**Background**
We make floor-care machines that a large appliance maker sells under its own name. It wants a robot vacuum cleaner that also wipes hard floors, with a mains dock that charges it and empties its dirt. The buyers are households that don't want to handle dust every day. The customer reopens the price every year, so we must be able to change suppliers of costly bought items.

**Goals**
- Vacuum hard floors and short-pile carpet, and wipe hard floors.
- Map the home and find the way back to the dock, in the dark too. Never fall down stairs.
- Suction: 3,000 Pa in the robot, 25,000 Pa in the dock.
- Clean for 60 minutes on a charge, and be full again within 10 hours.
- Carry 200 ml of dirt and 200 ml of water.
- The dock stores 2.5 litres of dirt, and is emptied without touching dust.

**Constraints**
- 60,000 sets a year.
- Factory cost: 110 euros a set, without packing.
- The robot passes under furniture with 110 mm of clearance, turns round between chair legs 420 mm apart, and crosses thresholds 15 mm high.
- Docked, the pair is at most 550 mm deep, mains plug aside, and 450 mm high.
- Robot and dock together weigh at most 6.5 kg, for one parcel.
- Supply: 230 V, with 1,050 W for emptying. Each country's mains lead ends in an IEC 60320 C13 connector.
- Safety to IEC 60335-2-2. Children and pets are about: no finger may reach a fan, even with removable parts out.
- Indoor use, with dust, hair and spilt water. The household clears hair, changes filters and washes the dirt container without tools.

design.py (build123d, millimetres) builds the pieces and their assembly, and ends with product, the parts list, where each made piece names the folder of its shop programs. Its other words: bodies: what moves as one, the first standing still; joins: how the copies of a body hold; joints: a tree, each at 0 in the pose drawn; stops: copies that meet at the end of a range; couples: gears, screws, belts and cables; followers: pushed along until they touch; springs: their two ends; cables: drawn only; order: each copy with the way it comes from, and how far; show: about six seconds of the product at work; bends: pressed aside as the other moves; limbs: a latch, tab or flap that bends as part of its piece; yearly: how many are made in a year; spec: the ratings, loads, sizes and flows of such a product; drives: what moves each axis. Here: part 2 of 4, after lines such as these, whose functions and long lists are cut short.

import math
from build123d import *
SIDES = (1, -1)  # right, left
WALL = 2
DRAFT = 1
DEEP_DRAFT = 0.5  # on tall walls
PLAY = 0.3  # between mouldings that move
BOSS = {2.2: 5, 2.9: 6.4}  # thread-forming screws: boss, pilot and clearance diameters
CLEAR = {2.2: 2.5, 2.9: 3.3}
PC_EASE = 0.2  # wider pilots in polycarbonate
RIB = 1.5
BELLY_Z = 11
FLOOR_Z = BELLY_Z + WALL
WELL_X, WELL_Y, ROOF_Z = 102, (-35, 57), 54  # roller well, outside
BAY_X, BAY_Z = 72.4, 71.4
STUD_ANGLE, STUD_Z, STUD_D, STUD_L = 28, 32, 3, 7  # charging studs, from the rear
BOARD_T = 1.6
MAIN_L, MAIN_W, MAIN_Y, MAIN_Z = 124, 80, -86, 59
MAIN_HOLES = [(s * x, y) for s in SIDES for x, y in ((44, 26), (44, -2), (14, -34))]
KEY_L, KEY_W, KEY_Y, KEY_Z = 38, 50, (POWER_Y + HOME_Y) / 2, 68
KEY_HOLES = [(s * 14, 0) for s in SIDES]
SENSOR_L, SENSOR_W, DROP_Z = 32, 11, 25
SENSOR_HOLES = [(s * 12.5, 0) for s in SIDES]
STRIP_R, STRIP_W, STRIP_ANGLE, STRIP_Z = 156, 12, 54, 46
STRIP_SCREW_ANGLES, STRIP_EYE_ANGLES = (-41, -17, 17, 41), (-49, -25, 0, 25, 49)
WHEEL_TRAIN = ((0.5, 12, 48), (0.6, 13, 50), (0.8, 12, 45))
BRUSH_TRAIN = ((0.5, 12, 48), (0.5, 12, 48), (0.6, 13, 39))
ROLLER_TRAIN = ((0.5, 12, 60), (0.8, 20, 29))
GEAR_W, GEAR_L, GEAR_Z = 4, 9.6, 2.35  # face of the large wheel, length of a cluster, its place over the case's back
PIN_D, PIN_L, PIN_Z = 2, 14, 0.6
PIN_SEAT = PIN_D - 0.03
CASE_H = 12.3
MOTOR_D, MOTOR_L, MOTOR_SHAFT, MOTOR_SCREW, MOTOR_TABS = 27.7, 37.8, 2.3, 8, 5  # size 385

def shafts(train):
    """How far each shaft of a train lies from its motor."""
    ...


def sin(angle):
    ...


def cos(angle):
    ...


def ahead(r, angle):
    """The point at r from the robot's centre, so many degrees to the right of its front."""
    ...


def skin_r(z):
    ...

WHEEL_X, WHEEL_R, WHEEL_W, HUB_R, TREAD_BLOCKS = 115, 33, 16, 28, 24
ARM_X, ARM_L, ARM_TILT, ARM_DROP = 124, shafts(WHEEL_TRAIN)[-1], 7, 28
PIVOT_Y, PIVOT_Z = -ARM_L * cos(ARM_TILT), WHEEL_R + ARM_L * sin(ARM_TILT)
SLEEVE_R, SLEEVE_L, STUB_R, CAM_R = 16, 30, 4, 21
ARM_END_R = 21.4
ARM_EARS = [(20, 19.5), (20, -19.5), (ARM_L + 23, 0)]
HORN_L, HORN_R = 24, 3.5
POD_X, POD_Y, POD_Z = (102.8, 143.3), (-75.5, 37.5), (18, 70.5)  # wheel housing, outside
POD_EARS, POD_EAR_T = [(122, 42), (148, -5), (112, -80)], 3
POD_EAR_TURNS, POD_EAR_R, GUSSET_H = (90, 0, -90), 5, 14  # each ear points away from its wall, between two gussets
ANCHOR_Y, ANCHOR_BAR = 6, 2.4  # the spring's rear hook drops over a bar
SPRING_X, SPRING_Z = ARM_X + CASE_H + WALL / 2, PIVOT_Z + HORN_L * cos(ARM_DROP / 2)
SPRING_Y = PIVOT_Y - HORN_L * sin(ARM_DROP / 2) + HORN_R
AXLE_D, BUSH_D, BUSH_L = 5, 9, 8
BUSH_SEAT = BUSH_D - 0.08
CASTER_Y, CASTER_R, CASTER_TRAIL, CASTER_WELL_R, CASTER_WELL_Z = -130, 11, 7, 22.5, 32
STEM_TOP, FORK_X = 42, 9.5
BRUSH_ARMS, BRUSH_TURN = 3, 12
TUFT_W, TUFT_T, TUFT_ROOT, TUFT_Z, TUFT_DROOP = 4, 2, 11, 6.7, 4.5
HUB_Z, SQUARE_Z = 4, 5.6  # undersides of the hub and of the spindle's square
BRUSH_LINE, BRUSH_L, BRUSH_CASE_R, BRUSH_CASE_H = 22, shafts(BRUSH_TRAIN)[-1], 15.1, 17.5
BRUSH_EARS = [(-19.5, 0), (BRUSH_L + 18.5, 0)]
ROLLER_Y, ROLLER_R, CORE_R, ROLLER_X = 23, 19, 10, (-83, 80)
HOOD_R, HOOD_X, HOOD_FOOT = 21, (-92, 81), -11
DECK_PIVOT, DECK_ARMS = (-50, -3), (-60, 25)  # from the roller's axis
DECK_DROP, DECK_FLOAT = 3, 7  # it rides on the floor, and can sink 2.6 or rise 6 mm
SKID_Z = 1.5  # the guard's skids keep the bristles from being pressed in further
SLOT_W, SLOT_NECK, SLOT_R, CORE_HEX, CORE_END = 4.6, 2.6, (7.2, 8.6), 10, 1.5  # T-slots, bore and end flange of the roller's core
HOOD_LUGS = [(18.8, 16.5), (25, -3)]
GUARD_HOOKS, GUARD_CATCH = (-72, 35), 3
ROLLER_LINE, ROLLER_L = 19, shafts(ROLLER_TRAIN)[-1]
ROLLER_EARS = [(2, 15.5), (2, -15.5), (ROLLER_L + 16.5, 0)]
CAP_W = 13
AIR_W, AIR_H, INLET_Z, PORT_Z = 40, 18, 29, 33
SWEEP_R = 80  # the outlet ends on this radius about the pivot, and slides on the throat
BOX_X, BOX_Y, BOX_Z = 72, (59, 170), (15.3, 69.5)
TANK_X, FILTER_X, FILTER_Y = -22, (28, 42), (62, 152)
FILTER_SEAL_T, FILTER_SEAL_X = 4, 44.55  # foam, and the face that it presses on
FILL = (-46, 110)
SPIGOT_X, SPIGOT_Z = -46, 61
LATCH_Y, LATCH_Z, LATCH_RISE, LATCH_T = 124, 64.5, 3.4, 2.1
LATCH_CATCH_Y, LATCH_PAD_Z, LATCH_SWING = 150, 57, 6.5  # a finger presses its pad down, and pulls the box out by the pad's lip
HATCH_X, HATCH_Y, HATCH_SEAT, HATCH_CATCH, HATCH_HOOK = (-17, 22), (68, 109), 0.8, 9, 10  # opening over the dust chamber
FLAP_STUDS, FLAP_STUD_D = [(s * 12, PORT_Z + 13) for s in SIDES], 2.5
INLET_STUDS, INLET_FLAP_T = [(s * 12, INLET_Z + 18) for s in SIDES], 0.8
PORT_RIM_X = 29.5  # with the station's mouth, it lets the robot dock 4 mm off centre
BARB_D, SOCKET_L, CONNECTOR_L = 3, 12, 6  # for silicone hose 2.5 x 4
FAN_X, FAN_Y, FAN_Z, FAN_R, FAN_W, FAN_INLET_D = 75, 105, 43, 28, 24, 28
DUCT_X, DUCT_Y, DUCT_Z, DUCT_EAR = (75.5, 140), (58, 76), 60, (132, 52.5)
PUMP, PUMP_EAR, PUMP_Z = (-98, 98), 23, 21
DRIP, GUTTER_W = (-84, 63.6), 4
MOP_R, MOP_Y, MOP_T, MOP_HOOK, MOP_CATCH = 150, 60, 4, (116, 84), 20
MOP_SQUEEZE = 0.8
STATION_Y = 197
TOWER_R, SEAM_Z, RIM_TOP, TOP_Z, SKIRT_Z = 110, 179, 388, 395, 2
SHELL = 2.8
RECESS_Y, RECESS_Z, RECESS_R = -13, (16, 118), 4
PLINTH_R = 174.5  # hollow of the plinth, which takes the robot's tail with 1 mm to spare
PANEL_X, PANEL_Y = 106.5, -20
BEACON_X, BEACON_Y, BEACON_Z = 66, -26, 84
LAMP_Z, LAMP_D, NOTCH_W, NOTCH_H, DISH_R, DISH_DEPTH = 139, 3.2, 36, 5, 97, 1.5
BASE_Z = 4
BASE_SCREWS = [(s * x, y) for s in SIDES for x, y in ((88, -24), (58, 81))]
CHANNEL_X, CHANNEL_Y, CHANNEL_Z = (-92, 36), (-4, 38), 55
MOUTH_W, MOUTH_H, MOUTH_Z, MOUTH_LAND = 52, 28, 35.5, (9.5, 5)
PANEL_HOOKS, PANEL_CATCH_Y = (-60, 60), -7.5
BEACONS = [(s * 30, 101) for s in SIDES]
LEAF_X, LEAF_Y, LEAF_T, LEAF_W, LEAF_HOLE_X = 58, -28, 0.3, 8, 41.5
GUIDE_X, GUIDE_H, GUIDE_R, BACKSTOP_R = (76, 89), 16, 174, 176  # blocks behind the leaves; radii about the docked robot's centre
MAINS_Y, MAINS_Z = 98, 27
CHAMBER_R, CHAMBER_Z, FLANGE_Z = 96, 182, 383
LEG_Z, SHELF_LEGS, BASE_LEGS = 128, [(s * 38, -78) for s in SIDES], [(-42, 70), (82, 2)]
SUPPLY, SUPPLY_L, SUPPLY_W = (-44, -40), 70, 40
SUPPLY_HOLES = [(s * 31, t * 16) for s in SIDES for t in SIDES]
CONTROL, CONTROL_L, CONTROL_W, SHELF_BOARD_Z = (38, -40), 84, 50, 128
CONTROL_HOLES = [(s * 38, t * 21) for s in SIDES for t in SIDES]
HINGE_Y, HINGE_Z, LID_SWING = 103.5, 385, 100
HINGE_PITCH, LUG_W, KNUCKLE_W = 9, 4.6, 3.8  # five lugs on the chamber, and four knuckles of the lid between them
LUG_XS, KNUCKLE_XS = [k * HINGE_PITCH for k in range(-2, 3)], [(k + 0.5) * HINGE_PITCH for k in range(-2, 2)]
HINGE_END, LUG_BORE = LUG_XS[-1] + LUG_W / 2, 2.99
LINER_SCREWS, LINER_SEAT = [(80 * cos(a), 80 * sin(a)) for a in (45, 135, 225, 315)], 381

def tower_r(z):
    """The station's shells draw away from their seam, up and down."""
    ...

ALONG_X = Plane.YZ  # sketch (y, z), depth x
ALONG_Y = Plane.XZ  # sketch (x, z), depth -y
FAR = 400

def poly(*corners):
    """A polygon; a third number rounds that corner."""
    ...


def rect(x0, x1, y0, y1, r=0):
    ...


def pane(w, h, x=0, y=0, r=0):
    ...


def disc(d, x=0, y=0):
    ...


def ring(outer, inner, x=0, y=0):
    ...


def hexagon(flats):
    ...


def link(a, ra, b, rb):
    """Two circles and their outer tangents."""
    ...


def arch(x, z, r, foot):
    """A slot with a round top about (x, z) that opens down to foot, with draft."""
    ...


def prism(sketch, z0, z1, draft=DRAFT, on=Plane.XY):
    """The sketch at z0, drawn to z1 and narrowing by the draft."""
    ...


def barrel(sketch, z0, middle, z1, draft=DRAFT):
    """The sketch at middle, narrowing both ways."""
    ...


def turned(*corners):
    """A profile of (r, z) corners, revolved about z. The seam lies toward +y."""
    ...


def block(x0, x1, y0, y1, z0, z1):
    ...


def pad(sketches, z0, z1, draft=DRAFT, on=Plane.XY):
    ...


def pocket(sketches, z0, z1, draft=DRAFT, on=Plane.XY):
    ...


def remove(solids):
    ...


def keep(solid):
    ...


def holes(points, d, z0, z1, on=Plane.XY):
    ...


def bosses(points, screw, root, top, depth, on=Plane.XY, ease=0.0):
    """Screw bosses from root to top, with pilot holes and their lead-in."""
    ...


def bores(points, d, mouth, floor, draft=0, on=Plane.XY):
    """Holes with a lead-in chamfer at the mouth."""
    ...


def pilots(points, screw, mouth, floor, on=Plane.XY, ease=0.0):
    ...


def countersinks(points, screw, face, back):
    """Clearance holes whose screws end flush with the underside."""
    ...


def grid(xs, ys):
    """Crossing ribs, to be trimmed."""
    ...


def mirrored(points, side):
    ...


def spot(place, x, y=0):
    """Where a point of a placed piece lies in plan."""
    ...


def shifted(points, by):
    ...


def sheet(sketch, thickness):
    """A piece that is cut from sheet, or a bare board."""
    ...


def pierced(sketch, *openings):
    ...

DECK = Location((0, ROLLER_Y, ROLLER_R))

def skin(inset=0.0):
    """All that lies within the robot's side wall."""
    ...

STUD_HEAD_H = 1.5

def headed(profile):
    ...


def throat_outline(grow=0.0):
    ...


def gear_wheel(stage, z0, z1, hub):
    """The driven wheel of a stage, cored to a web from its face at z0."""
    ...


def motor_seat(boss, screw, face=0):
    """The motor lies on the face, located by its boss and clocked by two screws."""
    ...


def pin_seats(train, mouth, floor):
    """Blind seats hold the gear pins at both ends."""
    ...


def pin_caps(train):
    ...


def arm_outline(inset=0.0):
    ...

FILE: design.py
def wheel_arm(side):
    """The gearcase is the swing arm; the sleeve round the motor is its inner trunnion."""
    with BuildPart() as part:
        pad([arm_outline()] + [disc(5.4, *p) for p in ARM_EARS], 0, CASE_H)
        pocket(arm_outline(1.8), CASE_H, WALL, 0.7)
        pad(disc(2 * SLEEVE_R), 0, -SLEEVE_L, 0.6)
        with Locations(Location((0, 0, 0), ARM_TILT + ARM_DROP)):
            pad(rect(-1.2, 1.2, -CAM_R - 0.2, -SLEEVE_R + 1), 0, -SLEEVE_L, DEEP_DRAFT)  # stops the drop, and presses the lift switch in its last 5 degrees
        with Locations(Location((0, 0, 0), ARM_TILT)):
            pad(rect(-1, 1, SLEEVE_R - 1, SLEEVE_R + 2.5), 0, POD_X[0] + WALL + 0.5 - ARM_X, DEEP_DRAFT)  # takes the end thrust
        pocket(disc(MOTOR_D + 0.3), 0, -SLEEVE_L, -0.6)
        pad(disc(BUSH_D + 4, ARM_L, 0), 0, -BUSH_L)
        holes([(ARM_L, 0)], BUSH_SEAT, -BUSH_L, 0)
        bores([(ARM_L, 0)], BUSH_SEAT + 0.14, -BUSH_L, -BUSH_L / 2, DRAFT)
        holes([(ARM_L, 0)], AXLE_D + 0.6, 0, WALL)
        motor_seat(10, 2.5)
        pin_seats(WHEEL_TRAIN, WALL, PIN_Z)
        pilots(ARM_EARS, 2.2, CASE_H, 1.5)
        if side < 0:
            mirror(about=Plane.XY, mode=Mode.REPLACE)
    return part.part


def arm_cover(side):
    top, lean = CASE_H + WALL, 90 + ARM_TILT + ARM_DROP / 2
    eye = (HORN_L * cos(lean), HORN_L * sin(lean))
    with BuildPart() as part:
        pad([arm_outline(0.2), link((0, 0), 9, eye, HORN_R)] + [disc(5.6, *p) for p in ARM_EARS], CASE_H, top, 0)
        pad(pierced(arm_outline(1.95), arm_outline(2.9)), CASE_H, CASE_H - 0.3, 0)  # lap
        pad(disc(2 * STUB_R + 3), top, POD_X[1] - WALL - 0.5 - ARM_X)
        pad(disc(2 * STUB_R), top, POD_X[1] - ARM_X, 0)
        pocket(disc(2 * STUB_R - 3), CASE_H, POD_X[1] - ARM_X - 1.5)
        pad(disc(8, ARM_L, 0), top, top + 2)
        bores([(ARM_L, 0)], 4.2, CASE_H, top + 2)
        pin_caps(WHEEL_TRAIN)
        holes(ARM_EARS, CLEAR[2.2], CASE_H, top)
        holes([eye], 3, CASE_H, top)
        if side < 0:
            mirror(about=Plane.XY, mode=Mode.REPLACE)
    return part.part


def pod_outline(inset=0.0):
    return rect(POD_X[0] + inset, POD_X[1] - inset, POD_Y[0] + inset, POD_Y[1] - inset, 4 - inset)


def anchor_notch():
    """The notch over the bar that takes the spring's hook."""
    return prism(pane(ANCHOR_BAR, WALL + 1, SPRING_X, ANCHOR_Y + WALL / 2), SPRING_Z + ANCHOR_BAR / 2, POD_Z[1], -DRAFT)


def wheel_housing(side):
    foot, top = POD_Z
    with BuildPart() as part:
        pad(pod_outline(), foot, top, DEEP_DRAFT)
        pad([link(p, POD_EAR_R, (min(p[0], POD_X[1] - 2), min(max(p[1], POD_Y[0] + 2), POD_Y[1] - 2)), POD_EAR_R + 0.5) for p in POD_EARS], foot, foot + POD_EAR_T, 0)
        gusset = prism(rect(-6, 0, -RIB / 2, RIB / 2), 0, GUSSET_H, DEEP_DRAFT) & prism(poly((-6, 0), (0, 0), (0, 2), (-6, GUSSET_H)), -RIB, RIB, 0, ALONG_Y)
        add([at(*p, foot + POD_EAR_T, turn) * at(y=s * (POD_EAR_R - 1)) * gusset for p, turn in zip(POD_EARS, POD_EAR_TURNS) for s in SIDES])
        pocket(pod_outline(WALL), foot, top - WALL, DEEP_DRAFT)
        pocket(arch(PIVOT_Y, PIVOT_Z, SLEEVE_R + 0.02, foot), POD_X[0] - 1, POD_X[0] + 4, 0, ALONG_X)
        pocket(arch(PIVOT_Y, PIVOT_Z, STUB_R + 0.15, foot), POD_X[1] - 4, POD_X[1] + 1, 0, ALONG_X)
        rest = WHEEL_R + ARM_END_R  # the arm's upper stop, which also anchors the spring
        pad(rect(ARM_X + 1, POD_X[1] - 1, ANCHOR_Y, ANCHOR_Y + WALL), top - 1, SPRING_Z - ANCHOR_BAR / 2, DEEP_DRAFT)
        pad(rect(ARM_X + 1, ARM_X + 3, 0, ANCHOR_Y + WALL), top - 1, rest, DEEP_DRAFT)
        pocket([rect(SPRING_X - 3.3, SPRING_X + 3.3, SPRING_Y - 11, ANCHOR_Y - 0.6, 1), pane(ANCHOR_BAR + 0.6, 10, SPRING_X, ANCHOR_Y + 1)], top - WALL, top, 0)  # the spring is hooked in from above
        remove(anchor_notch())
        holes(POD_EARS, CLEAR[2.9], foot, foot + POD_EAR_T)
        if side < 0:
            mirror(about=Plane.YZ, mode=Mode.REPLACE)
    return part.part


def make_right_arm():
    return wheel_arm(1)


def make_left_arm():
    return wheel_arm(-1)


def make_right_arm_cover():
    return arm_cover(1)


def make_left_arm_cover():
    return arm_cover(-1)


def make_right_wheel_housing():
    return wheel_housing(1)


def make_left_wheel_housing():
    return wheel_housing(-1)


HUB_BOSS = ARM_X - BUSH_L - PLAY - (WHEEL_X - WHEEL_W / 2)  # from the wheel's inner face to the bush


def make_wheel_hub():
    with BuildPart() as part:
        add(turned((2.5, 1.8), (4.6, 1.8), (4.7, 0), (HUB_R - 0.1, 0), (HUB_R, WHEEL_W / 2), (HUB_R - 0.1, WHEEL_W), (HUB_R - 1.9, WHEEL_W), (HUB_R - 2.2, WALL),
                   (6.6, WALL), (6.5, 3.8), (4.7, 3.8), (4.6, HUB_BOSS), (2.5, HUB_BOSS)))
        with PolarLocations(0, 6):
            pad(rect(4, HUB_R - 1.5, -0.7, 0.7), WALL - 0.5, 7)
    return part.part


def make_tyre():
    with BuildPart() as part:
        add(turned((HUB_R - 0.1, 0), (WHEEL_R - 1, 0), (WHEEL_R, 1.5), (WHEEL_R, WHEEL_W - 1.5), (WHEEL_R - 1, WHEEL_W), (HUB_R - 0.1, WHEEL_W), (HUB_R, WHEEL_W / 2)))
        for face, start in ((0, 90 / TREAD_BLOCKS), (WHEEL_W, -90 / TREAD_BLOCKS)):  # two staggered rows of blocks
            with PolarLocations(WHEEL_R, TREAD_BLOCKS, start):
                pocket(pane(4, 2.6), face, WHEEL_W / 2)
    return part.part


AXLE_STEP = ARM_X + GEAR_Z - (WHEEL_X - WHEEL_W / 2)  # from the wheel's inner face to the gear
AXLE_END = AXLE_STEP + GEAR_L + 4.2
AXLE_PROFILE = [(0, 0), (4, 0, 0.4), (4, 1.8), (2.53, 1.8), (2.53, HUB_BOSS), (2.47, HUB_BOSS + 0.1), (2.47, AXLE_STEP - 0.8), (2.03, AXLE_STEP), (2.03, AXLE_END - 0.4), (1.7, AXLE_END), (0, AXLE_END)]
STEM_L = STEM_TOP + PLAY - 25
STEM_PROFILE = [(0, -STEM_L), (1.7, -STEM_L), (2.03, 0.5 - STEM_L), (2.03, 0), (3.8, 0), (3.8, 1.6, 0.4), (0, 1.6)]


def make_axle():
    return headed(AXLE_PROFILE)


def make_caster_fork():
    """Its origin is on the floor, under the stem."""
    top = CASTER_WELL_Z - PLAY
    with BuildPart() as part:
        add(turned((0, top), (4.5, top), (4.5, top - 0.6), (20.8, top - 0.6, 2), (21.2, 15), (19.4, 15), (19.1, top - 2.6), (4, top - 2.6), (3.9, 23), (0, 23)))
        pad([rect(s * FORK_X - 1.2, s * FORK_X + 1.2, CASTER_TRAIL - 5, CASTER_TRAIL + 5) for s in SIDES], top - 2, CASTER_R - 4, DEEP_DRAFT)
        skid = prism(poly((-20, top - 2), (-20, 15), (-7, 5), (-5.2, 5), (-5.5, top - 2)), -2, 2, 0, ALONG_X)  # leads a step's edge down to the wheel
        add(skid & prism(pane(2.2, FAR), top - 2, 0, DEEP_DRAFT))
        bores([(0, 0)], 4, top, 24.5)
        holes([(CASTER_TRAIL, CASTER_R)], 2.97, -12, 12, ALONG_X)
    return part.part


def make_caster_wheel():
    with BuildPart() as part:
        add(turned((1.6, -8.2), (3.4, -8.2), (3.5, -1), (8.6, -1), (8.7, -7.8), (10.2, -7.8), (CASTER_R, -2), (CASTER_R, 2), (10.2, 7.8), (8.7, 7.8), (8.6, 1), (3.5, 1), (3.4, 8.2), (1.6, 8.2)))
    return part.part


def make_caster_stem():
    return headed(STEM_PROFILE)


def pin_profile(length):
    """A 3 mm pin with a head, knurled where it grips."""
    return [(0, -length), (1.2, -length), (1.505, 0.5 - length), (1.505, 0), (2.5, 0), (2.5, 1, 0.3), (0, 1)]


def make_caster_axle():
    return headed(pin_profile(2 * FORK_X + 2))


# ---------------------------------------------------------------- side brushes

def brush_outline(inset=0.0):
    return link((0, 0), BRUSH_CASE_R - inset, (BRUSH_L, 0), BRUSH_CASE_R - inset)


def brush_ears():
    return [link(p, 3.6, (min(max(p[0], -8), BRUSH_L + 8), 0), 6) for p in BRUSH_EARS]


BRUSH_LOW, BRUSH_HIGH = 1.9 + GEAR_L, BRUSH_CASE_H - 1.4  # upper faces of the two clusters


def make_brush_gearcase():
    first, second = shafts(BRUSH_TRAIN)[1:-1]
    with BuildPart() as part:
        pad(brush_outline(), BRUSH_CASE_H, 0)
        pad(brush_ears(), BRUSH_CASE_H, BRUSH_CASE_H - WALL, 0)
        pocket(brush_outline(1.6), BRUSH_CASE_H, 1.6, 0.7)
        pad(disc(10.4, BRUSH_L, 0), 0, -3, 0)
        pocket(disc(7.2, BRUSH_L, 0), -3, 1.6, -0.7)
        pad(disc(5, first, 0), 1.6, BRUSH_HIGH - GEAR_L - 0.2)
        bores([(first, 0)], PIN_SEAT, BRUSH_HIGH - GEAR_L - 0.2, 0)
        bores([(second, 0)], PIN_SEAT, 1.6, 0)
        holes(BRUSH_EARS, CLEAR[2.9], 0, BRUSH_CASE_H)
    return part.part


def make_brush_gear_lid():
    """Its origin is on its underside, on the motor's axis."""
    first, second = shafts(BRUSH_TRAIN)[1:-1]
    with BuildPart() as part:
        pad([brush_outline()] + brush_ears(), 0, WALL, 0)
        pad(pierced(brush_outline(1.75), brush_outline(2.7)), 0, -1, 0)  # lap
        for x, gear in ((first, BRUSH_HIGH), (second, BRUSH_LOW)):
            pad(disc(4.4, x, 0), 0, gear + 0.2 - BRUSH_CASE_H)
            bores([(x, 0)], PIN_SEAT, gear + 0.2 - BRUSH_CASE_H, 0.6)
        bores([(BRUSH_L, 0)], 5.65, 0, WALL)
        motor_seat(6, 2, WALL)
        holes(BRUSH_EARS, CLEAR[2.9], 0, WALL)
    return part.part


def make_brush_spindle():
    """Its origin is on the chassis floor."""
    with BuildPart() as part:
        gear_wheel(BRUSH_TRAIN[2], 1.9 + GEAR_W, 1.9, 7)
        pad(disc(7), 1.9, -3.3, 0)
        pad(disc(5.6), 1.9 + GEAR_W, BRUSH_CASE_H + 1.8, DEEP_DRAFT)
        pad(pane(4.9, 4.9, r=0.4), -3.3, SQUARE_Z - FLOOR_Z, DEEP_DRAFT)
        pocket(disc(3.2), BRUSH_CASE_H + 1.8, -0.2, DEEP_DRAFT)
        pilots([(0, 0)], 2.2, SQUARE_Z - FLOOR_Z, -1.4)
    return part.part


def tuft_place(arm):
    return Location((0, 0, 0), arm * 360 / BRUSH_ARMS) * Location((TUFT_ROOT, 0, TUFT_Z), (0, TUFT_DROOP, 0))


def hub_tufts():
    return [make_tuft().moved(tuft_place(arm)) for arm in range(BRUSH_ARMS)]


def make_brush_hub():
    """Its origin is on the floor. It is moulded over the roots of the tufts. The spindle's square turns it; the sunk screw only keeps it on."""
    top, roots = FLOOR_Z - 3.4, hub_tufts()
    with BuildPart() as part:
        add(turned((0, HUB_Z), (9.8, HUB_Z), (11, HUB_Z + 1.6), (11, top - 1, 1), (4.8, top - 1), (4.7, top), (0, top)))
        with PolarLocations(0, BRUSH_ARMS):
            pad(rect(8, TUFT_ROOT + 10, -3.3, 3.3, 1), HUB_Z, top - 1, 0)
        pocket(ring(17, 9), HUB_Z, top - 3)
        remove(roots)
        pocket(pane(5.15, 5.15), top, SQUARE_Z, DEEP_DRAFT)
        countersinks([(0, 0)], 2.2, HUB_Z, top)
    return part.part


# ---------------------------------------------------------------- roller deck, about the roller's axis

def hood_outline(r, foot=HOOD_FOOT):
    return arch(0, 0, r, foot) & rect(-FAR, FAR, foot, FAR)


def outlet_outline(grow=0.0):
    return throat_outline(grow).moved(Location((0, -ROLLER_R, 0)))


def sweep_room(r):
    """All that lies within r of the deck's pivot."""
    return prism(disc(2 * r, *DECK_PIVOT), -FAR, FAR, 0, ALONG_X)


def hood_plan():
    """The hood at the height of its pivot, where it is widest."""
    half = HOOD_R + WALL - DECK_PIVOT[1] * sin(DRAFT)
    return rect(HOOD_X[0], HOOD_X[1] + 1, -half, half)


def outlet_plan(start=5):
    return rect(-AIR_W / 2 - WALL - 0.2, AIR_W / 2 + WALL + 0.2, start, 40)


def make_deck():
    (left, right), outer, level = HOOD_X, HOOD_R + WALL, DECK_PIVOT[1]
    sill, roof = (INLET_Z - ROLLER_R + s * (AIR_H / 2 + WALL) for s in (-1, 1))
    sole = lambda y: level + (BELLY_Z - ROLLER_R - level + (y - DECK_PIVOT[0]) * sin(DECK_DROP)) / cos(DECK_DROP)  # an arm lies flat on the bottom cover at the full drop
    with BuildPart() as part:
        pad(hood_outline(outer), left, right, 0, ALONG_X)
        keep(prism(rect(left, FAR, -FAR, FAR), level, outer + 1, DEEP_DRAFT).fuse(prism(hood_plan(), level, HOOD_FOOT, DEEP_DRAFT)))
        outlet = prism(outlet_plan(), level, roof, DEEP_DRAFT) - prism(rect(-FAR, FAR, 0, 27.6), HOOD_FOOT, sill, DEEP_DRAFT)
        apron = prism(outlet_plan(27.53), level, HOOD_FOOT, DEEP_DRAFT)
        visor = prism(outlet_plan(23.6), roof - 1, roof + 2, DRAFT) & prism(outlet_plan(), level, roof + 2, DEEP_DRAFT)  # covers the throat when the deck sinks
        add([solid & sweep_room(SWEEP_R) for solid in (outlet, apron, visor)])
        pad([disc(5, *p) for p in HOOD_LUGS], right, right - 8, 0, ALONG_X)
        pad(poly((15, 8), (21.5, 8), (HOOD_LUGS[0][0] + 2.5, HOOD_LUGS[0][1]), (15, HOOD_LUGS[0][1])), right, right - 8, 0, ALONG_X)
        for x, way in zip(DECK_ARMS, (-1, 1)):
            arm = prism(poly((1 - outer, sole(1 - outer)), (DECK_PIVOT[0] - 4, sole(DECK_PIVOT[0] - 4), 4.5), (DECK_PIVOT[0] - 4, 2, 4.5), (-outer + 4, 8)), x - 2, x + 2, 0, ALONG_X)
            add(arm & barrel(rect(x - 1.25, x + 1.25, -FAR, 0), -9, level, 9, DEEP_DRAFT))
            pad(disc(5, *DECK_PIVOT), x, x + way * 4.5, 0, ALONG_X)
        for x in GUARD_HOOKS:  # ledges for the guard's latches
            add([barrel(rect(x - 6, x + 6, *sorted((s * (outer - 1), s * (outer + 1.2)))), level - 1, level, GUARD_CATCH, DEEP_DRAFT) for s in SIDES])
        remove(prism(hood_outline(HOOD_R, HOOD_FOOT - 1), left, right, 0, ALONG_X) & prism(rect(left + WALL - 0.1, FAR, -FAR, FAR), HOOD_FOOT - 1, outer, DEEP_DRAFT))
        pocket(arch(0, 0, CAP_W / 2 + 0.1, HOOD_FOOT), left - 1, left + WALL + 1, 0, ALONG_X)
        pocket(outlet_outline(), -32, 0, DEEP_DRAFT, ALONG_Y)
        pilots(HOOD_LUGS, 2.2, right, right - 6.5, ALONG_X)
    return part.part


def in_roller_case(y, z):
    """A point beside the roller's axis, in the gearcase's own frame."""
    return spot(Location((ROLLER_L, 0, 0), ROLLER_LINE), y, z)


def roller_case_outlines(inset=0.0):
    middle = (shafts(ROLLER_TRAIN)[1], 0)
    return [link((0, 0), 13.4 - inset, middle, 18 - inset), link(middle, 17.95 - inset, (ROLLER_L, 0), 14.8 - inset)]


def make_roller_gearcase():
    with BuildPart() as part:
        pad(roller_case_outlines() + [disc(5.4, *p) for p in ROLLER_EARS], 0, CASE_H)
        with Locations(Location((ROLLER_L, 0, 0), ROLLER_LINE)):  # its back closes the hood's end
            pad([hood_outline(HOOD_R + WALL)] + [disc(6, *p) for p in HOOD_LUGS], 0, WALL, 0)
            holes(HOOD_LUGS, CLEAR[2.2], 0, WALL)
        pocket(roller_case_outlines(1.6), CASE_H, WALL, 0.7)
        motor_seat(10, 2.5)
        pin_seats(ROLLER_TRAIN, WALL, PIN_Z)
        bores([(ROLLER_L, 0)], 7.25, WALL, 0)
        pilots(ROLLER_EARS, 2.2, CASE_H, 1.5)
    return part.part

def make_roller_gear_cover():
    with BuildPart() as part:
        pad(roller_case_outlines(0.2) + [disc(5.6, *p) for p in ROLLER_EARS], CASE_H, CASE_H + WALL, 0)
        pin_caps(ROLLER_TRAIN)
        bores([(ROLLER_L, 0)], 5.85, CASE_H, CASE_H + WALL)
        holes(ROLLER_EARS, CLEAR[2.2], CASE_H, CASE_H + WALL)
    return part.part


def make_roller_drive():
    """The last gear, with the square that turns the roller."""
    top = GEAR_Z + GEAR_L
    with BuildPart() as part:
        gear_wheel(ROLLER_TRAIN[1], top, top - 4.8, 7.6)
        pad(disc(7.8), top - 4.8, GEAR_Z, DEEP_DRAFT)
        pad(disc(7), GEAR_Z, -0.6, 0)
        pad(pane(4.9, 4.9, r=0.4), -0.6, -5.5, DEEP_DRAFT)
        pad(disc(5.6), top, CASE_H + WALL, 0)
        pocket(disc(3), CASE_H + WALL, -4, DEEP_DRAFT)
    return part.part


CORE_L = ROLLER_X[1] - ROLLER_X[0]
ROW_L = CORE_L - CORE_END - 0.4


def tee(ease, top):
    """A slot of the core, or with ease the foot of a row; it opens toward +y."""
    foot, neck, (floor, lip) = SLOT_W / 2 - ease, SLOT_NECK / 2 - ease, SLOT_R
    return poly(*[(s * x, y) for s in SIDES for x, y in [(foot, floor + ease), (foot, lip - ease), (neck, lip - ease), (neck, top)][::s]])


def make_roller_core():
    """An extruded section along z, from the free end to the driven end; the rows slide into its slots."""
    with BuildPart() as part:
        pad(pierced(disc(2 * CORE_R), hexagon(CORE_HEX)), 0, CORE_L - CORE_END, 0)
        with PolarLocations(0, 6):
            pocket(tee(0, CORE_R + 1), 0, CORE_L, 0)
    return part.part


def make_roller_plug():
    """It shuts the slots at the free end, and carries the journal."""
    with BuildPart() as part:
        add(turned((0, -9.4), (2.1, -9.4), (2.45, -9), (2.45, -1.2), (CORE_R, -1.2), (CORE_R, 0), (0, 0)))
        pad(hexagon(CORE_HEX + 0.1), 0, 8, DEEP_DRAFT)
        remove(turned((0, 8), (3.4, 8), (3.3, 0.6), (1.2, 0.6), (1.1, -7.5), (0, -7.5)))
    return part.part


def make_roller_socket():
    """It shuts the slots at the driven end, and takes the square."""
    with BuildPart() as part:
        pad(disc(2 * CORE_R), 0, CORE_END, 0)
        pad(hexagon(CORE_HEX + 0.1), 0, -8, DEEP_DRAFT)
        pocket(pane(5.2, 5.2), CORE_END, -8, DEEP_DRAFT)
    return part.part


def make_roller_cap():
    with BuildPart() as part:
        pad(disc(CAP_W), 0, BUSH_L + 1.4, DEEP_DRAFT)
        bores([(0, 0)], BUSH_SEAT, 0, BUSH_L)
    return part.part


def roller_row(tip):
    """A row along x that stands out toward +z: its foot is straight, and its edge, as thick as tip, sweeps in a V."""
    root, neck, sweep = CORE_R + 0.2, SLOT_NECK / 2 - 0.1, 3.6
    sections = [poly((-neck, root), (neck, root), (y + tip / 2, ROLLER_R + 1), (y - tip / 2, ROLLER_R + 1)).outer_wire().moved(ALONG_X.offset(x).location)
                for x, y in ((-ROW_L / 2, sweep), (0, -sweep), (ROW_L / 2, sweep))]
    with BuildPart() as part:
        add(Solid.make_loft(sections, ruled=True))
        keep(prism(disc(2 * ROLLER_R), -ROW_L, ROW_L, 0, ALONG_X))
        pad(tee(0.1, root), -ROW_L / 2, ROW_L / 2, 0, ALONG_X)
    return part.part


def make_roller_blade():
    return roller_row(1.2)


GUARD_Y, MOUTH_Y, LATCH_FACE = 29, 15.5, HOOD_R + WALL + 1.35
MOUTH_X, SCRAPER_H = (ROLLER_X[0] - 0.2, ROLLER_X[1] - 1.3), ROLLER_R + HOOD_FOOT  # the scraper reaches the floor


def make_guard():
    top, face = HOOD_FOOT, LATCH_FACE
    cap_end = ROLLER_X[0] - 1.5 - BUSH_L - 1.4
    with BuildPart() as part:
        pad(rect(cap_end - 2.2, HOOD_X[1], -GUARD_Y, GUARD_Y, 3), top, top - WALL, 0)
        pocket(rect(*MOUTH_X, -MOUTH_Y - 1, MOUTH_Y + 2, 0.5), top, top - WALL, 0)
        sole = SKID_Z - ROLLER_R
        skid = prism(poly((2 - GUARD_Y, top - WALL), (11 - GUARD_Y, sole, 6), (GUARD_Y - 10, sole, 6), (GUARD_Y - 2, top - WALL)), -FAR, FAR, 0, ALONG_X)  # they also shut the mouth's ends
        add([skid & prism(pane(1.6, FAR, x), top - WALL, sole) for x in (MOUTH_X[0] - 1.1, MOUTH_X[1] + 1.1)])
        pad(rect(HOOD_X[0], HOOD_X[0] + WALL, -5, 5), top, -CAP_W / 2 - 0.1)  # saddle and end stop for the bearing cap
        pad(rect(cap_end - 2.1, cap_end - 0.2, -5, 5), top, 2)
        catch = GUARD_CATCH
        for x in GUARD_HOOKS:  # latches with a ramp each way
            for s in SIDES:
                hook = [(face, top), (face + 1.4, top), (face + 1.2, catch + 4), (face + 0.2, catch + 4), (face - 0.95, catch + 1.3), (face - 0.95, catch + 0.8), (face - 0.14, catch)]
                pocket(rect(x - 4, x + 4, *sorted((s * (face - 2), s * face))), top, top - WALL, 0)
                add(prism(poly(*mirrored(hook, s)), x - 5, x + 5, 0, ALONG_X) & prism(pane(8, FAR, x), top, catch + 5))
    return part.part


def make_scraper():
    return sheet(pane(MOUTH_X[1] - MOUTH_X[0] - 1.4, SCRAPER_H), 1)


def make_throat():
    """Its origin is the robot's. The deck's outlet slides on its hollow face, and its sleeve sits in the wall of the bay."""
    half, foot = AIR_W / 2 + WALL + 2, INLET_Z - AIR_H / 2 - WALL - 4.5
    with BuildPart() as part:
        pad(rect(-half, half, foot, INLET_Z + AIR_H + WALL, 2), -ROLLER_Y, -BOX_Y[0], 0, ALONG_Y)
        keep(sweep_room(SWEEP_R + 1.9).moved(DECK))
        pad(throat_outline(WALL + 0.2), -ROLLER_Y, 0.2 - WELL_Y[1], 0, ALONG_Y)
        remove(sweep_room(SWEEP_R + 0.2).moved(DECK))
        pocket(throat_outline(), -ROLLER_Y, -BOX_Y[0] - 1, 0, ALONG_Y)
    return part.part


def make_box_gasket():
    return sheet(pierced(throat_outline(WALL + 3), throat_outline(0.5)), 3.3)


# ---------------------------------------------------------------- box, air and water

def box_body(inset, z0, z1):
    return prism(rect(inset - BOX_X, BOX_X - inset, BOX_Y[0] + inset, BOX_Y[1] - inset, 4 - inset), z0, z1, DEEP_DRAFT) & skin(inset + 0.4)


def port_openings():
    """The emptying port and the holes for its flap's studs."""
    return [pane(AIR_W, AIR_H, 0, PORT_Z, 2)] + [disc(FLAP_STUD_D, *p) for p in FLAP_STUDS]


def inlet_openings():
    """The dust inlet, the holes for its flap's studs, and the water's outlet."""
    return [throat_outline(), disc(3, SPIGOT_X, SPIGOT_Z)] + [disc(FLAP_STUD_D, *p) for p in INLET_STUDS]


def port_rim(grow=0.0):
    return rect(-PORT_RIM_X - grow, PORT_RIM_X + grow, PORT_Z - 12.5 - grow, PORT_Z + 17 + grow, 2 + grow)


def hatch(grow=0.0):
    return rect(HATCH_X[0] - grow, HATCH_X[1] + grow, HATCH_Y[0] - grow, HATCH_Y[1] + grow, 2 + grow)


def make_box():
    """Water on the left, dust in the middle, filter and clean air on the right."""
    (foot, top), well = BOX_Z, LATCH_PAD_Z - 4.4
    with BuildPart() as part:
        add(box_body(0, foot, top))
        room = box_body(WALL, foot, top - WALL)
        room -= prism(rect(TANK_X - 2.4, TANK_X, 0, FAR), top, foot, DEEP_DRAFT)
        for x in (FILTER_X[0] - 1, FILTER_SEAL_X + 1):  # ribs that hold the filter
            room -= prism(rect(x - 1, x + 1, 0, FILTER_Y[0] + 4), top, foot, DEEP_DRAFT)
            room -= prism(rect(x - 1, x + 1, FILTER_Y[1] - 4, FAR), top, foot, DEEP_DRAFT)
        room -= prism(rect(-14, 14, LATCH_Y - 8, FAR), top, LATCH_Z - WALL)
        room -= prism(rect(-14, 14, LATCH_CATCH_Y + 0.5, FAR), top, well - WALL)
        room -= prism(disc(BOSS[2.2], 0, LATCH_Y), LATCH_Z, LATCH_Z - 7)
        remove(list(room.solids()))
        pocket(rect(-12, 12, LATCH_Y - 6, FAR), top, LATCH_Z)
        pocket(rect(-12, 12, LATCH_CATCH_Y + 0.5 + WALL, FAR), top, well)  # room for a finger
        pad([pane(HATCH_HOOK + 2, WALL, sum(HATCH_X) / 2, y - s * (WALL / 2 - 0.1)) for y, s in zip(HATCH_Y, SIDES)], top - 1, top - HATCH_CATCH, DEEP_DRAFT)  # catches for the lid
        pocket(hatch(), top, top - WALL, 0)
        pocket(hatch(4), top, top - HATCH_SEAT, 0)
        pilots([(0, LATCH_Y)], 2.2, LATCH_Z, LATCH_Z - 5.6)
        pocket(rect(FILTER_X[0], FILTER_SEAL_X, *FILTER_Y), top, top - WALL - 0.5, 0)
        holes([FILL], 14, top, top - WALL)
        pad(disc(6, SPIGOT_X, SPIGOT_Z), -BOX_Y[0] - 1, -BOX_Y[0] + 6, DRAFT, ALONG_Y)
        pocket(inlet_openings(), -BOX_Y[0] + 7, -BOX_Y[0] - 3, 0, ALONG_Y)
        holes([(FAN_Y, FAN_Z)], 30, BOX_X - 3, BOX_X + 1, ALONG_X)
        pad(pierced(port_rim(WALL), port_rim()), 1.8 - BOX_Y[1], -BOX_Y[1] - 3, DRAFT, ALONG_Y)
        pocket(port_openings(), 3 - BOX_Y[1], -BOX_Y[1] - 1, 0, ALONG_Y)
    return part.part


def make_box_floor():
    with BuildPart() as part:
        add(box_body(0, BOX_Z[0] - WALL - 0.2, BOX_Z[0]))
        pad([pane(12, 1.2, x, y) for x in (-46, 56) for y in (BOX_Y[0] + WALL + 0.8,)] + [pane(1.2, 60, s * (BOX_X - WALL - 0.8), 105) for s in SIDES] + [pane(12, 1.2, 0, BOX_Y[1] - WALL - 0.8)],
            BOX_Z[0], BOX_Z[0] + 1.5, 0)  # lips that locate it for welding
        pad([rect(x, x + RIB, FILTER_Y[0] + 3.7, FILTER_Y[1] - 3.7) for x in (FILTER_X[0] - RIB, FILTER_SEAL_X + 0.2)], BOX_Z[0], BOX_Z[0] + 4)  # sills for the filter
    return part.part


def latch_sole():
    """The latch's underside, as (y, z): foot, beam, and the pad in the finger's room."""
    high = LATCH_Z + LATCH_RISE
    return [(LATCH_Y - 5.7, LATCH_Z), (LATCH_Y + 5, LATCH_Z), (LATCH_Y + 12, high), (LATCH_CATCH_Y + 2.5, high), (LATCH_CATCH_Y + 5.5, LATCH_PAD_Z), (BOX_Y[1] + 2, LATCH_PAD_Z)]


def make_box_latch():
    low, high, pad_top = (z + LATCH_T for z in (LATCH_Z, LATCH_Z + LATCH_RISE, LATCH_PAD_Z))
    catch, end = LATCH_CATCH_Y - 0.2, BOX_Y[1] + 2
    lip = [(end, pad_top + 3), (end - 1.7, pad_top + 3), (end - 2.2, pad_top)]
    barb = [(catch, high), (catch, BAY_Z + 1.1), (catch - 0.9, BAY_Z + 1.1), (catch - 6, high)]
    with BuildPart() as part:
        pad(poly(*latch_sole(), *lip, (catch + 7.3, pad_top), (catch + 4.3, high), *barb, (LATCH_Y + 11.6, high), (LATCH_Y + 4.6, low), (LATCH_Y - 5.7, low)), -10.6, 10.6, 0, ALONG_X)
        holes([(0, LATCH_Y)], CLEAR[2.2], LATCH_Z, low)
    return part.part


def make_box_lid():
    """It opens the dust chamber for tipping out and washing; a nail lifts its tab off the ramps of two hooks."""
    top, middle = BOX_Z[1], sum(HATCH_X) / 2
    catch = top - HATCH_CATCH
    with BuildPart() as part:
        pad([hatch(3.8), rect(-7, 7, HATCH_Y[1], LATCH_Y - 3, 2)], top, top + 1.4, 0)
        pad([pane(1.2, 30, x + s * 0.8, sum(HATCH_Y) / 2) for x, s in zip(HATCH_X, SIDES)], top, top - 3)
        for y, s in zip(HATCH_Y, SIDES):
            hook = [(0.2, top), (0.2, catch + 0.15), (-0.5, catch - 0.55), (-0.5, catch - 1), (0.4, catch - 2.8), (1.2, catch - 2.8), (1.4, top)]
            add(prism(poly(*[(y + s * u, z) for u, z in hook]), -FAR, FAR, 0, ALONG_X) & prism(pane(HATCH_HOOK, FAR, middle), top, catch - 3, DEEP_DRAFT))
    return part.part


def make_lid_gasket():
    return sheet(pierced(hatch(3.7), hatch(0.3)), 1.5 * HATCH_SEAT)


def flap_studs(points, face, tip):
    """Barbed studs that are pulled through the box's wall."""
    r, behind = FLAP_STUD_D / 2 + 0.05, face + WALL + 0.15
    with Locations(points):
        add(turned((0, face), (r, face), (r, behind), (r + 0.6, behind + 0.1), (0.8, behind + tip), (0, behind + tip)))


def make_flap():
    """It hangs by a thin strip; the panel over the port is 3 mm thick, and sags 0.4 under the robot's own suction."""
    with BuildPart() as part:
        pad(rect(-22, 22, PORT_Z - 11.5, PORT_Z + 16, 2), 0, 1, 0)
        pad(rect(-22, 22, PORT_Z - 11.5, PORT_Z + 7, 2), 0, -2, 5)
        flap_studs(FLAP_STUDS, 1, 2.5)
    return part.part


def make_inlet_flap():
    """It hangs inside the inlet: the air lifts it, and it keeps the dirt in when the fan stops."""
    with BuildPart() as part:
        pad(rect(-21.4, 21.4, INLET_Z - 11, INLET_Z + 21, 2), 0, INLET_FLAP_T, 0)
        flap_studs(INLET_STUDS, INLET_FLAP_T, 1.8)
    return part.part


def make_filter_gasket():
    (front, back), foot, top = FILTER_Y, BOX_Z[0], BOX_Z[1] - WALL
    return sheet(pierced(rect(front + 0.1, back - 0.1, foot, top), rect(front + 6, back - 6, foot + 5, top - 5)), FILTER_SEAL_T)


def make_fill_plug():
    with BuildPart() as part:
        add(turned((0, 1.4), (9, 1.4), (9, 0), (7.25, 0), (7.25, -WALL), (7.6, -WALL - 0.4), (6.3, -4.5), (5, -4.5), (5, -0.2), (0, -0.2)))
        holes([(0, 0)], 0.6, -0.2, 1.4)  # vents the tank
    return part.part


def make_water_socket():
    """z points into the bay."""
    with BuildPart() as part:
        add(turned((3.05, 0.6), (6, 0.6), (6, -0.4), (4.7, -0.4), (4.7, -2), (5, -2.3), (4.4, -7), (2.6, -7), (2.6, -SOCKET_L), (1.25, -SOCKET_L), (1.25, -5.5), (2.6, -5.5), (2.65, -0.6)))
    return part.part


def make_fan_gasket():
    return sheet(ring(41, 27), 4.5)


def duct_outline(inset=0.0, end=DUCT_X[1]):
    return rect(DUCT_X[0] + inset, end, DUCT_Y[0] + inset, DUCT_Y[1] - inset)


def duct_ear():
    return link(DUCT_EAR, 3.6, (DUCT_EAR[0], DUCT_Y[0] - 2.5), 4)


def make_exhaust_duct():
    with BuildPart() as part:
        pad(duct_outline(), FLOOR_Z, DUCT_Z, DEEP_DRAFT)
        pad(duct_ear(), PUMP_Z, PUMP_Z + WALL, 0)
        pocket(duct_outline(1.6, FAR), FLOOR_Z, DUCT_Z - 1.6, DEEP_DRAFT)
        pocket(rect(FAN_X + 2.2, FAN_X + FAN_W + 0.5, DUCT_Y[1] - 3, DUCT_Y[1] + 1), FLOOR_Z, FAN_Z - 7.5, DEEP_DRAFT)  # takes the fan's nozzle
        holes([DUCT_EAR], CLEAR[2.9], PUMP_Z, PUMP_Z + WALL)
    return part.part


def mop_outline(inset=0.0):
    return disc(2 * (MOP_R - inset)) & rect(-FAR, FAR, MOP_Y + inset, FAR)


def make_mop_plate():
    """The pump gives 3 ml at a time, faster than the holes let it through: the narrow gutter along the front fills from end to end, and drains evenly into the cloth."""
    top, gutter = MOP_T + WALL, DRIP[1] + (GUTTER_W + RIB) / 2
    with BuildPart() as part:
        pad(mop_outline(), MOP_T, BELLY_Z)
        pocket(mop_outline(1.6), BELLY_Z, top)
        pad([rect(x - 0.7, x + 0.7, gutter, math.sqrt((MOP_R - 1) ** 2 - x * x)) for x in (-60, 0, 60)], top, BELLY_Z - 2)
        pad(pane(FAR, RIB, 0, gutter) & mop_outline(0.8), top, BELLY_Z - 0.5)
        holes([(x, DRIP[1]) for x in range(-105, 106, 42)], 1, MOP_T, top)
        for s in SIDES:  # latches with a ramp each way
            x, y = MOP_HOOK
            catch = MOP_CATCH - 0.15
            hook = [(x - 0.75, top), (x + 0.55, top), (x + 0.7, catch), (x + 1.7, catch + 1), (x + 1.7, catch + 1.5), (x + 0.4, catch + 4.2), (x - 0.55, catch + 4.2)]
            pocket(rect(*sorted((s * (x + 0.55), s * (x + 2.7))), y - 4, y + 4), MOP_T, top, 0)
            add(prism(poly(*mirrored(hook, s)), -y - 5, -y + 5, 0, ALONG_Y) & prism(pane(FAR, 8, 0, y), top, catch + 5, DEEP_DRAFT))
    return part.part


def make_mop_cloth():
    return sheet(mop_outline(), MOP_T + MOP_SQUEEZE)


# ---------------------------------------------------------------- boards

def board(outline, points, screw):
    return sheet(pierced(outline, *[disc(CLEAR[screw] - 0.1, *p) for p in points]), BOARD_T)


def make_main_board():
    return board(pane(MAIN_L, MAIN_W, r=3), MAIN_HOLES, 2.2)


def make_button_board():
    return board(pane(KEY_L, KEY_W, r=3), KEY_HOLES, 2.2)


def make_sensor_board():
    return board(pane(SENSOR_L, SENSOR_W, r=1), SENSOR_HOLES, 2.2)


def make_sensor_strip():
    band = ring(2 * STRIP_R + STRIP_W, 2 * STRIP_R - STRIP_W) & poly((0, 0), ahead(FAR, -STRIP_ANGLE), ahead(FAR, STRIP_ANGLE))
    return board(band, [ahead(STRIP_R, a) for a in STRIP_SCREW_ANGLES], 2.2)


def make_station_board():
    return board(pane(CONTROL_L, CONTROL_W, r=3), CONTROL_HOLES, 2.9)


# ---------------------------------------------------------------- station, about its own axis

def tower(inset, z0, z1):
    return turned((0, z0), (tower_r(z0) - inset, z0), (tower_r(z1) - inset, z1), (0, z1))


def recess():
    """The room that the robot's tail goes into; it opens a little toward the front."""
    return prism(rect(-FAR, FAR, *RECESS_Z), -RECESS_Y, TOWER_R + 10, -0.6, ALONG_Y)


def recess_corners():
    """Blends in the shell's edge, beside the dock panel."""
    low, high = RECESS_Z
    blends = rect(RECESS_Y - RECESS_R + 0.5, RECESS_Y + 1, low - 1, high + 1) - rect(-FAR, RECESS_Y - 0.02, low, high, RECESS_R)
    blends &= Sketch([pane(FAR, 2 * RECESS_R - 1, 0, z) for z in RECESS_Z])
    return [prism(face, s * (PANEL_X + PLAY), s * FAR, 0, ALONG_X) & tower(0.05, SKIRT_Z, SEAM_Z) for face in blends.faces() for s in SIDES]


def before_recess_back(z0, z1):
    return prism(rect(-FAR, FAR, -FAR, RECESS_Y), z0, z1, 0.7)


def plinth_hollow(grow, z0, z1, draft):
    return prism(disc(2 * (PLINTH_R + grow), 0, -STATION_Y), z0, z1, draft)


def tongues():
    """Ceiling and plinth reach back to the dock panel's hooks."""
    return [rect(x - 7, x + 7, RECESS_Y - 3, PANEL_CATCH_Y) for x in PANEL_HOOKS]


def rear_openings():
    """The mains inlet's window and the exhaust slots, as (x, z)."""
    return [rect(-18, 18, SKIRT_Z + 5, MAINS_Z + 20, 3)] + [pane(3, 20, x, z, 1.4) for x in range(-42, 43, 7) for z in (74, 98)]


def make_lower_body():
    low, high = RECESS_Z
    seat, inner = BASE_Z + WALL, lambda z: tower_r(z) - SHELL
    with BuildPart() as part:
        add(turned((inner(seat), seat), (inner(seat) + 0.1, SKIRT_Z), (tower_r(SKIRT_Z), SKIRT_Z, 1), (TOWER_R, SEAM_Z - 0.4), (TOWER_R - 0.4, SEAM_Z), (TOWER_R - 1.55, SEAM_Z), (TOWER_R - 1.75, SEAM_Z + 4),
                   (TOWER_R - SHELL + 0.04, SEAM_Z + 4)))
        inside = tower(SHELL - 1, SKIRT_Z, SEAM_Z)
        add(before_recess_back(high, high + SHELL) & inside)  # ceiling of the recess
        add((before_recess_back(seat, low) & inside) - prism(disc(2 * inner(seat) + 0.02), seat, low - SHELL, DEEP_DRAFT))  # top of the plinth
        add(plinth_hollow(WALL, SKIRT_Z, low - 1, -DEEP_DRAFT) & inside)
        pad(tongues(), high, high + SHELL)
        pad(tongues(), low, low - SHELL, -DRAFT)
        remove([plinth_hollow(0, SKIRT_Z, low + 1, DEEP_DRAFT), recess()])
        add(recess_corners())
        bosses([p for p in BASE_SCREWS if p[1] < 0], 2.9, low - 1, seat, 8.4)
        lugs = [p for p in BASE_SCREWS if p[1] > 0]
        pad([disc(BOSS[2.9], *p) for p in lugs] + [link(p, 1.3, (p[0] * 1.065, p[1] * 1.065), 1.3) for p in lugs], seat, low)
        pilots(lugs, 2.9, seat, low - 1.4)
        bosses(SHELF_LEGS, 2.9, high + 2, LEG_Z, 8.2)
        bosses(shifted(SUPPLY_HOLES, SUPPLY) + shifted(CONTROL_HOLES, CONTROL), 2.9, high + 2, SHELF_BOARD_Z, 8.5)
        pocket(rear_openings(), -90, -120, 0, ALONG_Y)
        holes([(0, LAMP_Z)], LAMP_D, 100, 120, ALONG_Y)
    return part.part


HINGE_GAP = 40
HINGE_STOP_Z = HINGE_Z - (tower_r(RIM_TOP) - HINGE_Y) * math.tan(math.radians(LID_SWING / 2))


def make_upper_cylinder():
    inner = lambda z: tower_r(z) - SHELL
    with BuildPart() as part:
        add(turned((TOWER_R - 1.1, SEAM_Z), (TOWER_R - 0.4, SEAM_Z), (TOWER_R, SEAM_Z + 0.4), (tower_r(RIM_TOP), RIM_TOP), (inner(RIM_TOP) + 0.3, RIM_TOP), (inner(RIM_TOP) + 0.2, FLANGE_Z),
                   (102, FLANGE_Z), (102, FLANGE_Z - WALL), (inner(FLANGE_Z - WALL), FLANGE_Z - WALL), (inner(SEAM_Z + 4.3), SEAM_Z + 4.3), (TOWER_R - 1.2, SEAM_Z + 4.3)))
        pocket(rect(-NOTCH_W / 2, NOTCH_W / 2, -FAR, -90), RIM_TOP, RIM_TOP - NOTCH_H)
        pocket(rect(-HINGE_GAP, HINGE_GAP, 90, FAR), RIM_TOP, HINGE_STOP_Z)  # room for the hinge; its sill stops the lid
        pad(rect(-106, -102.6, -2.8, 2.8), FLANGE_Z, FLANGE_Z + WALL, 0)  # key to the bag chamber
    return part.part


def make_station_lid():
    foot, r = RIM_TOP + 0.3, tower_r(RIM_TOP)
    dish = TOP_Z - DISH_DEPTH
    with BuildPart() as part:
        add(turned((0, dish), (DISH_R - 3, dish, 4), (DISH_R + 1, TOP_Z, 4), (r - 0.12, TOP_Z, 1.5), (r, foot), (r - WALL, foot), (r - WALL - 0.1, TOP_Z - WALL), (DISH_R + 1.4, TOP_Z - WALL), (DISH_R - 2.6, dish - WALL), (0, dish - WALL)))
        knuckle = prism(arch(HINGE_Y, -HINGE_Z, 3, 1 - TOP_Z).mirror(Plane.XZ), -HINGE_GAP, HINGE_GAP, 0, ALONG_X)
        add([knuckle & prism(pane(KNUCKLE_W, FAR, x), TOP_Z - 1, HINGE_Z - 4, DEEP_DRAFT) for x in KNUCKLE_XS])
        holes([(HINGE_Y, HINGE_Z)], 3.2, -HINGE_GAP, HINGE_GAP, ALONG_X)
        bosses(LINER_SCREWS, 2.2, dish - 1, LINER_SEAT, 10)
    return part.part


def make_hinge_pin():
    return headed(pin_profile(2 * HINGE_END + 0.5))


SEAL_GAP = 2.2  # under the liner
PORT_SEAL_T, PORT_SEAL_GAP = 4, 2.6  # foam, free and squeezed
LINER_Z = FLANGE_Z + WALL + SEAL_GAP


def make_lid_liner():
    """A ribbed dish that bears the vacuum, 750 N in all."""
    seat, top, lines = LINER_SEAT, TOP_Z - DISH_DEPTH - WALL - 0.3, range(-66, 67, 22)
    with BuildPart() as part:
        add(turned((0, seat - 1.6), (88, seat - 1.6), (91.5, LINER_Z), (100, LINER_Z), (100, LINER_Z + 1.6), (90.5, LINER_Z + 1.6), (87, seat), (0, seat)))
        within = turned((0, seat), (87.8, seat), (91.3, LINER_Z + 1.2), (91.2, top), (0, top))
        add([prism(rib, seat, top, DEEP_DRAFT) & within for rib in grid(lines, lines)])
        holes(LINER_SCREWS, CLEAR[2.2], seat - 2, seat)
    return part.part


def make_lid_seal():
    """40 Shore A. The lid's weight lays its lip on the chamber; the vacuum then pulls its foot down."""
    r = CHAMBER_R
    with BuildPart() as part:
        add(turned((r - 0.5, 0), (r + 2, 0), (r + 4, -2), (r + 3.7, -2.45), (r + 3, -2.45), (r + 1.6, -1.05), (r + 1.2, -1.05), (r + 1.1, -2), (r - 0.6, -2)))
    return part.part


MOUTH_RIM_Y = BOX_Y[1] + 3 + PORT_SEAL_GAP - STATION_Y


def mouth_outline(grow=0.0):
    return pane(MOUTH_W + 2 * grow, MOUTH_H + 2 * grow, 0, MOUTH_Z, 2 + grow)


def mouth_land():
    """The face of the mouth's seal, wide at the sides."""
    return pane(MOUTH_W + 2 * MOUTH_LAND[0], MOUTH_H + 2 * MOUTH_LAND[1], 0, MOUTH_Z, 5)


def guide(side, inset, height, r):
    """A block on the dock panel whose face lies square to the robot's stud, r from the docked robot's centre."""
    plan = rect(*sorted((side * (GUIDE_X[0] + inset), side * (GUIDE_X[1] - inset))), STUD_Z - height / 2, STUD_Z + height / 2)
    behind = block(-FAR, FAR, r, FAR, 0, FAR).moved(Location((0, -STATION_Y, 0), -side * STUD_ANGLE))
    return prism(plan, -PANEL_Y - inset, -PANEL_Y + 30, DEEP_DRAFT, ALONG_Y) & behind


def panel_section(inset=0.0):
    x, y = PANEL_X - inset, PANEL_Y + inset
    return poly((-x, RECESS_Y), (0.2 - x, y, 6 - inset), (x - 0.2, y, 6 - inset), (x, RECESS_Y))


def hook_width(x):
    return prism(rect(x - 5, x + 5, 0, FAR), -PANEL_Y, 0, DEEP_DRAFT, ALONG_Y)


def make_dock_panel():
    """The glossy back of the recess. Depths are taken toward the front."""
    low, high = RECESS_Z[0] + PLAY, RECESS_Z[1] - PLAY
    face = -PANEL_Y
    with BuildPart() as part:
        pad(panel_section(), low, high, 0)
        pad(rect(-BEACON_X, BEACON_X, BEACON_Z, high), face, -BEACON_Y, DRAFT, ALONG_Y)
        pad([pane(14, 14, s * LEAF_X, STUD_Z, 2) for s in SIDES], face, -LEAF_Y, DRAFT, ALONG_Y)  # posts for the contacts
        add([guide(s, 0, GUIDE_H, GUIDE_R) for s in SIDES])  # their cheeks centre the robot and shield the leaves
        remove([prism(pane(FAR, GUIDE_H - 2.4 * WALL, 0, STUD_Z), face + 10, face + 30, -DEEP_DRAFT, ALONG_Y) & guide(s, -1, GUIDE_H, GUIDE_R - 1) - guide(s, -1, GUIDE_H, BACKSTOP_R) for s in SIDES])  # the floor between them stops a leaf before it yields
        remove([guide(s, WALL, GUIDE_H - 2 * WALL, BACKSTOP_R + WALL) for s in SIDES])
        pocket(panel_section(WALL), low, high, 0)
        pocket(rect(WALL - BEACON_X, BEACON_X - WALL, BEACON_Z + WALL, high - WALL), face - WALL, -BEACON_Y - WALL, DRAFT, ALONG_Y)
        pocket([pane(11, 11, s * LEAF_X, STUD_Z, 1) for s in SIDES], face - WALL, -LEAF_Y - WALL, DRAFT, ALONG_Y)
        pad([disc(BOSS[2.2], s * LEAF_X, STUD_Z) for s in SIDES], -LEAF_Y - 1, -LEAF_Y - 8, DRAFT, ALONG_Y)
        pilots([(s * LEAF_X, STUD_Z) for s in SIDES], 2.2, -LEAF_Y, -LEAF_Y - 6.8, ALONG_Y, PC_EASE)
        pad([pane(9, 1.4, s * LEAF_X, STUD_Z + t * (LEAF_W / 2 + 0.8)) for s in SIDES for t in SIDES], -LEAF_Y, 1.2 - LEAF_Y, 0, ALONG_Y)  # ribs keep the leaves from turning
        holes([(s * LEAF_HOLE_X, STUD_Z) for s in SIDES], 2.5, face - WALL, face, ALONG_Y)
        pad(mouth_outline(WALL), face - WALL, -CHANNEL_Y[0] + PORT_SEAL_GAP - 0.1, DRAFT, ALONG_Y)
        pad(mouth_land(), face, -MOUTH_RIM_Y, DRAFT, ALONG_Y)
        pocket(mouth_outline(), -MOUTH_RIM_Y, -CHANNEL_Y[0] + PORT_SEAL_GAP - 0.1, DEEP_DRAFT, ALONG_Y)
        bosses([p for b in BEACONS for p in shifted(SENSOR_HOLES, b)], 2.2, -BEACON_Y - 1, face - WALL, 6, ALONG_Y, PC_EASE)
        catch = PANEL_CATCH_Y + 0.1
        for x in PANEL_HOOKS:  # hooks that catch behind ceiling and plinth
            for edge, s in ((high, 1), (low, -1)):
                hook = [(PANEL_Y + 1, 0), (catch, 0.2), (catch, 1.1), (catch + 0.5, 1.1), (catch + 3, -0.2), (catch + 3, -1.1), (PANEL_Y + 1, -1.3)]
                add(prism(poly(*[(y, edge + s * z) for y, z in hook]), x - 6, x + 6, 0, ALONG_X) & hook_width(x))
    return part.part


def make_mouth_seal():
    return sheet(pierced(mouth_land(), mouth_outline()), PORT_SEAL_T)


def make_duct_gasket():
    return sheet(pierced(mouth_outline(4), mouth_outline(-1)), PORT_SEAL_T)


LEAF_BEND, LEAF_R, LEAF_TAIL = 50, 1, 5
LEAF_FREE = 8  # preload: the root is bent so many degrees further than it sits, so the free pad stands 3 mm into the stud's way


def leaf_legs():
    """Lengths of the contact's foot past its screw, of its arm and of its pad, such that the pressed pad bears on the middle of the stud's head."""
    foot, reach = 8, skin_r(STUD_Z) + STUD_HEAD_H + LEAF_T / 2
    x, y = LEAF_X + foot, STATION_Y + LEAF_Y - LEAF_T / 2
    return foot, (x * sin(STUD_ANGLE) + y * cos(STUD_ANGLE) - reach) / sin(LEAF_BEND - STUD_ANGLE), 12

def make_contact_leaf():
    """A strip along x that is screwed on at the origin and bends toward +z. It is drawn as the docked robot holds it, pressed back by LEAF_FREE."""
    foot, arm, tip = leaf_legs()
    with BuildPart() as part:
        with BuildSketch(Plane.XZ):
            with BuildLine():
                corners = [(-LEAF_TAIL, LEAF_T / 2), (foot, LEAF_T / 2)]
                corners.append((corners[-1][0] + arm * cos(LEAF_BEND), corners[-1][1] + arm * sin(LEAF_BEND)))
                corners.append((corners[-1][0] + tip * cos(STUD_ANGLE), corners[-1][1] + tip * sin(STUD_ANGLE)))
                FilletPolyline(*corners, radius=LEAF_R + LEAF_T / 2)
            trace(line_width=LEAF_T)
        extrude(amount=LEAF_W / 2, both=True)
        holes([(0, 0)], CLEAR[2.2], 0, LEAF_T)
    return part.part


def channel_outline(inset=0.0):
    return rect(CHANNEL_X[0] + inset, CHANNEL_X[1] - inset, CHANNEL_Y[0] + inset, CHANNEL_Y[1] - inset, 5 - inset)


def mains_cutout():
    return pane(27.5, 32, 0, MAINS_Z, 1.5)  # IEC 60320 C14, snap-in
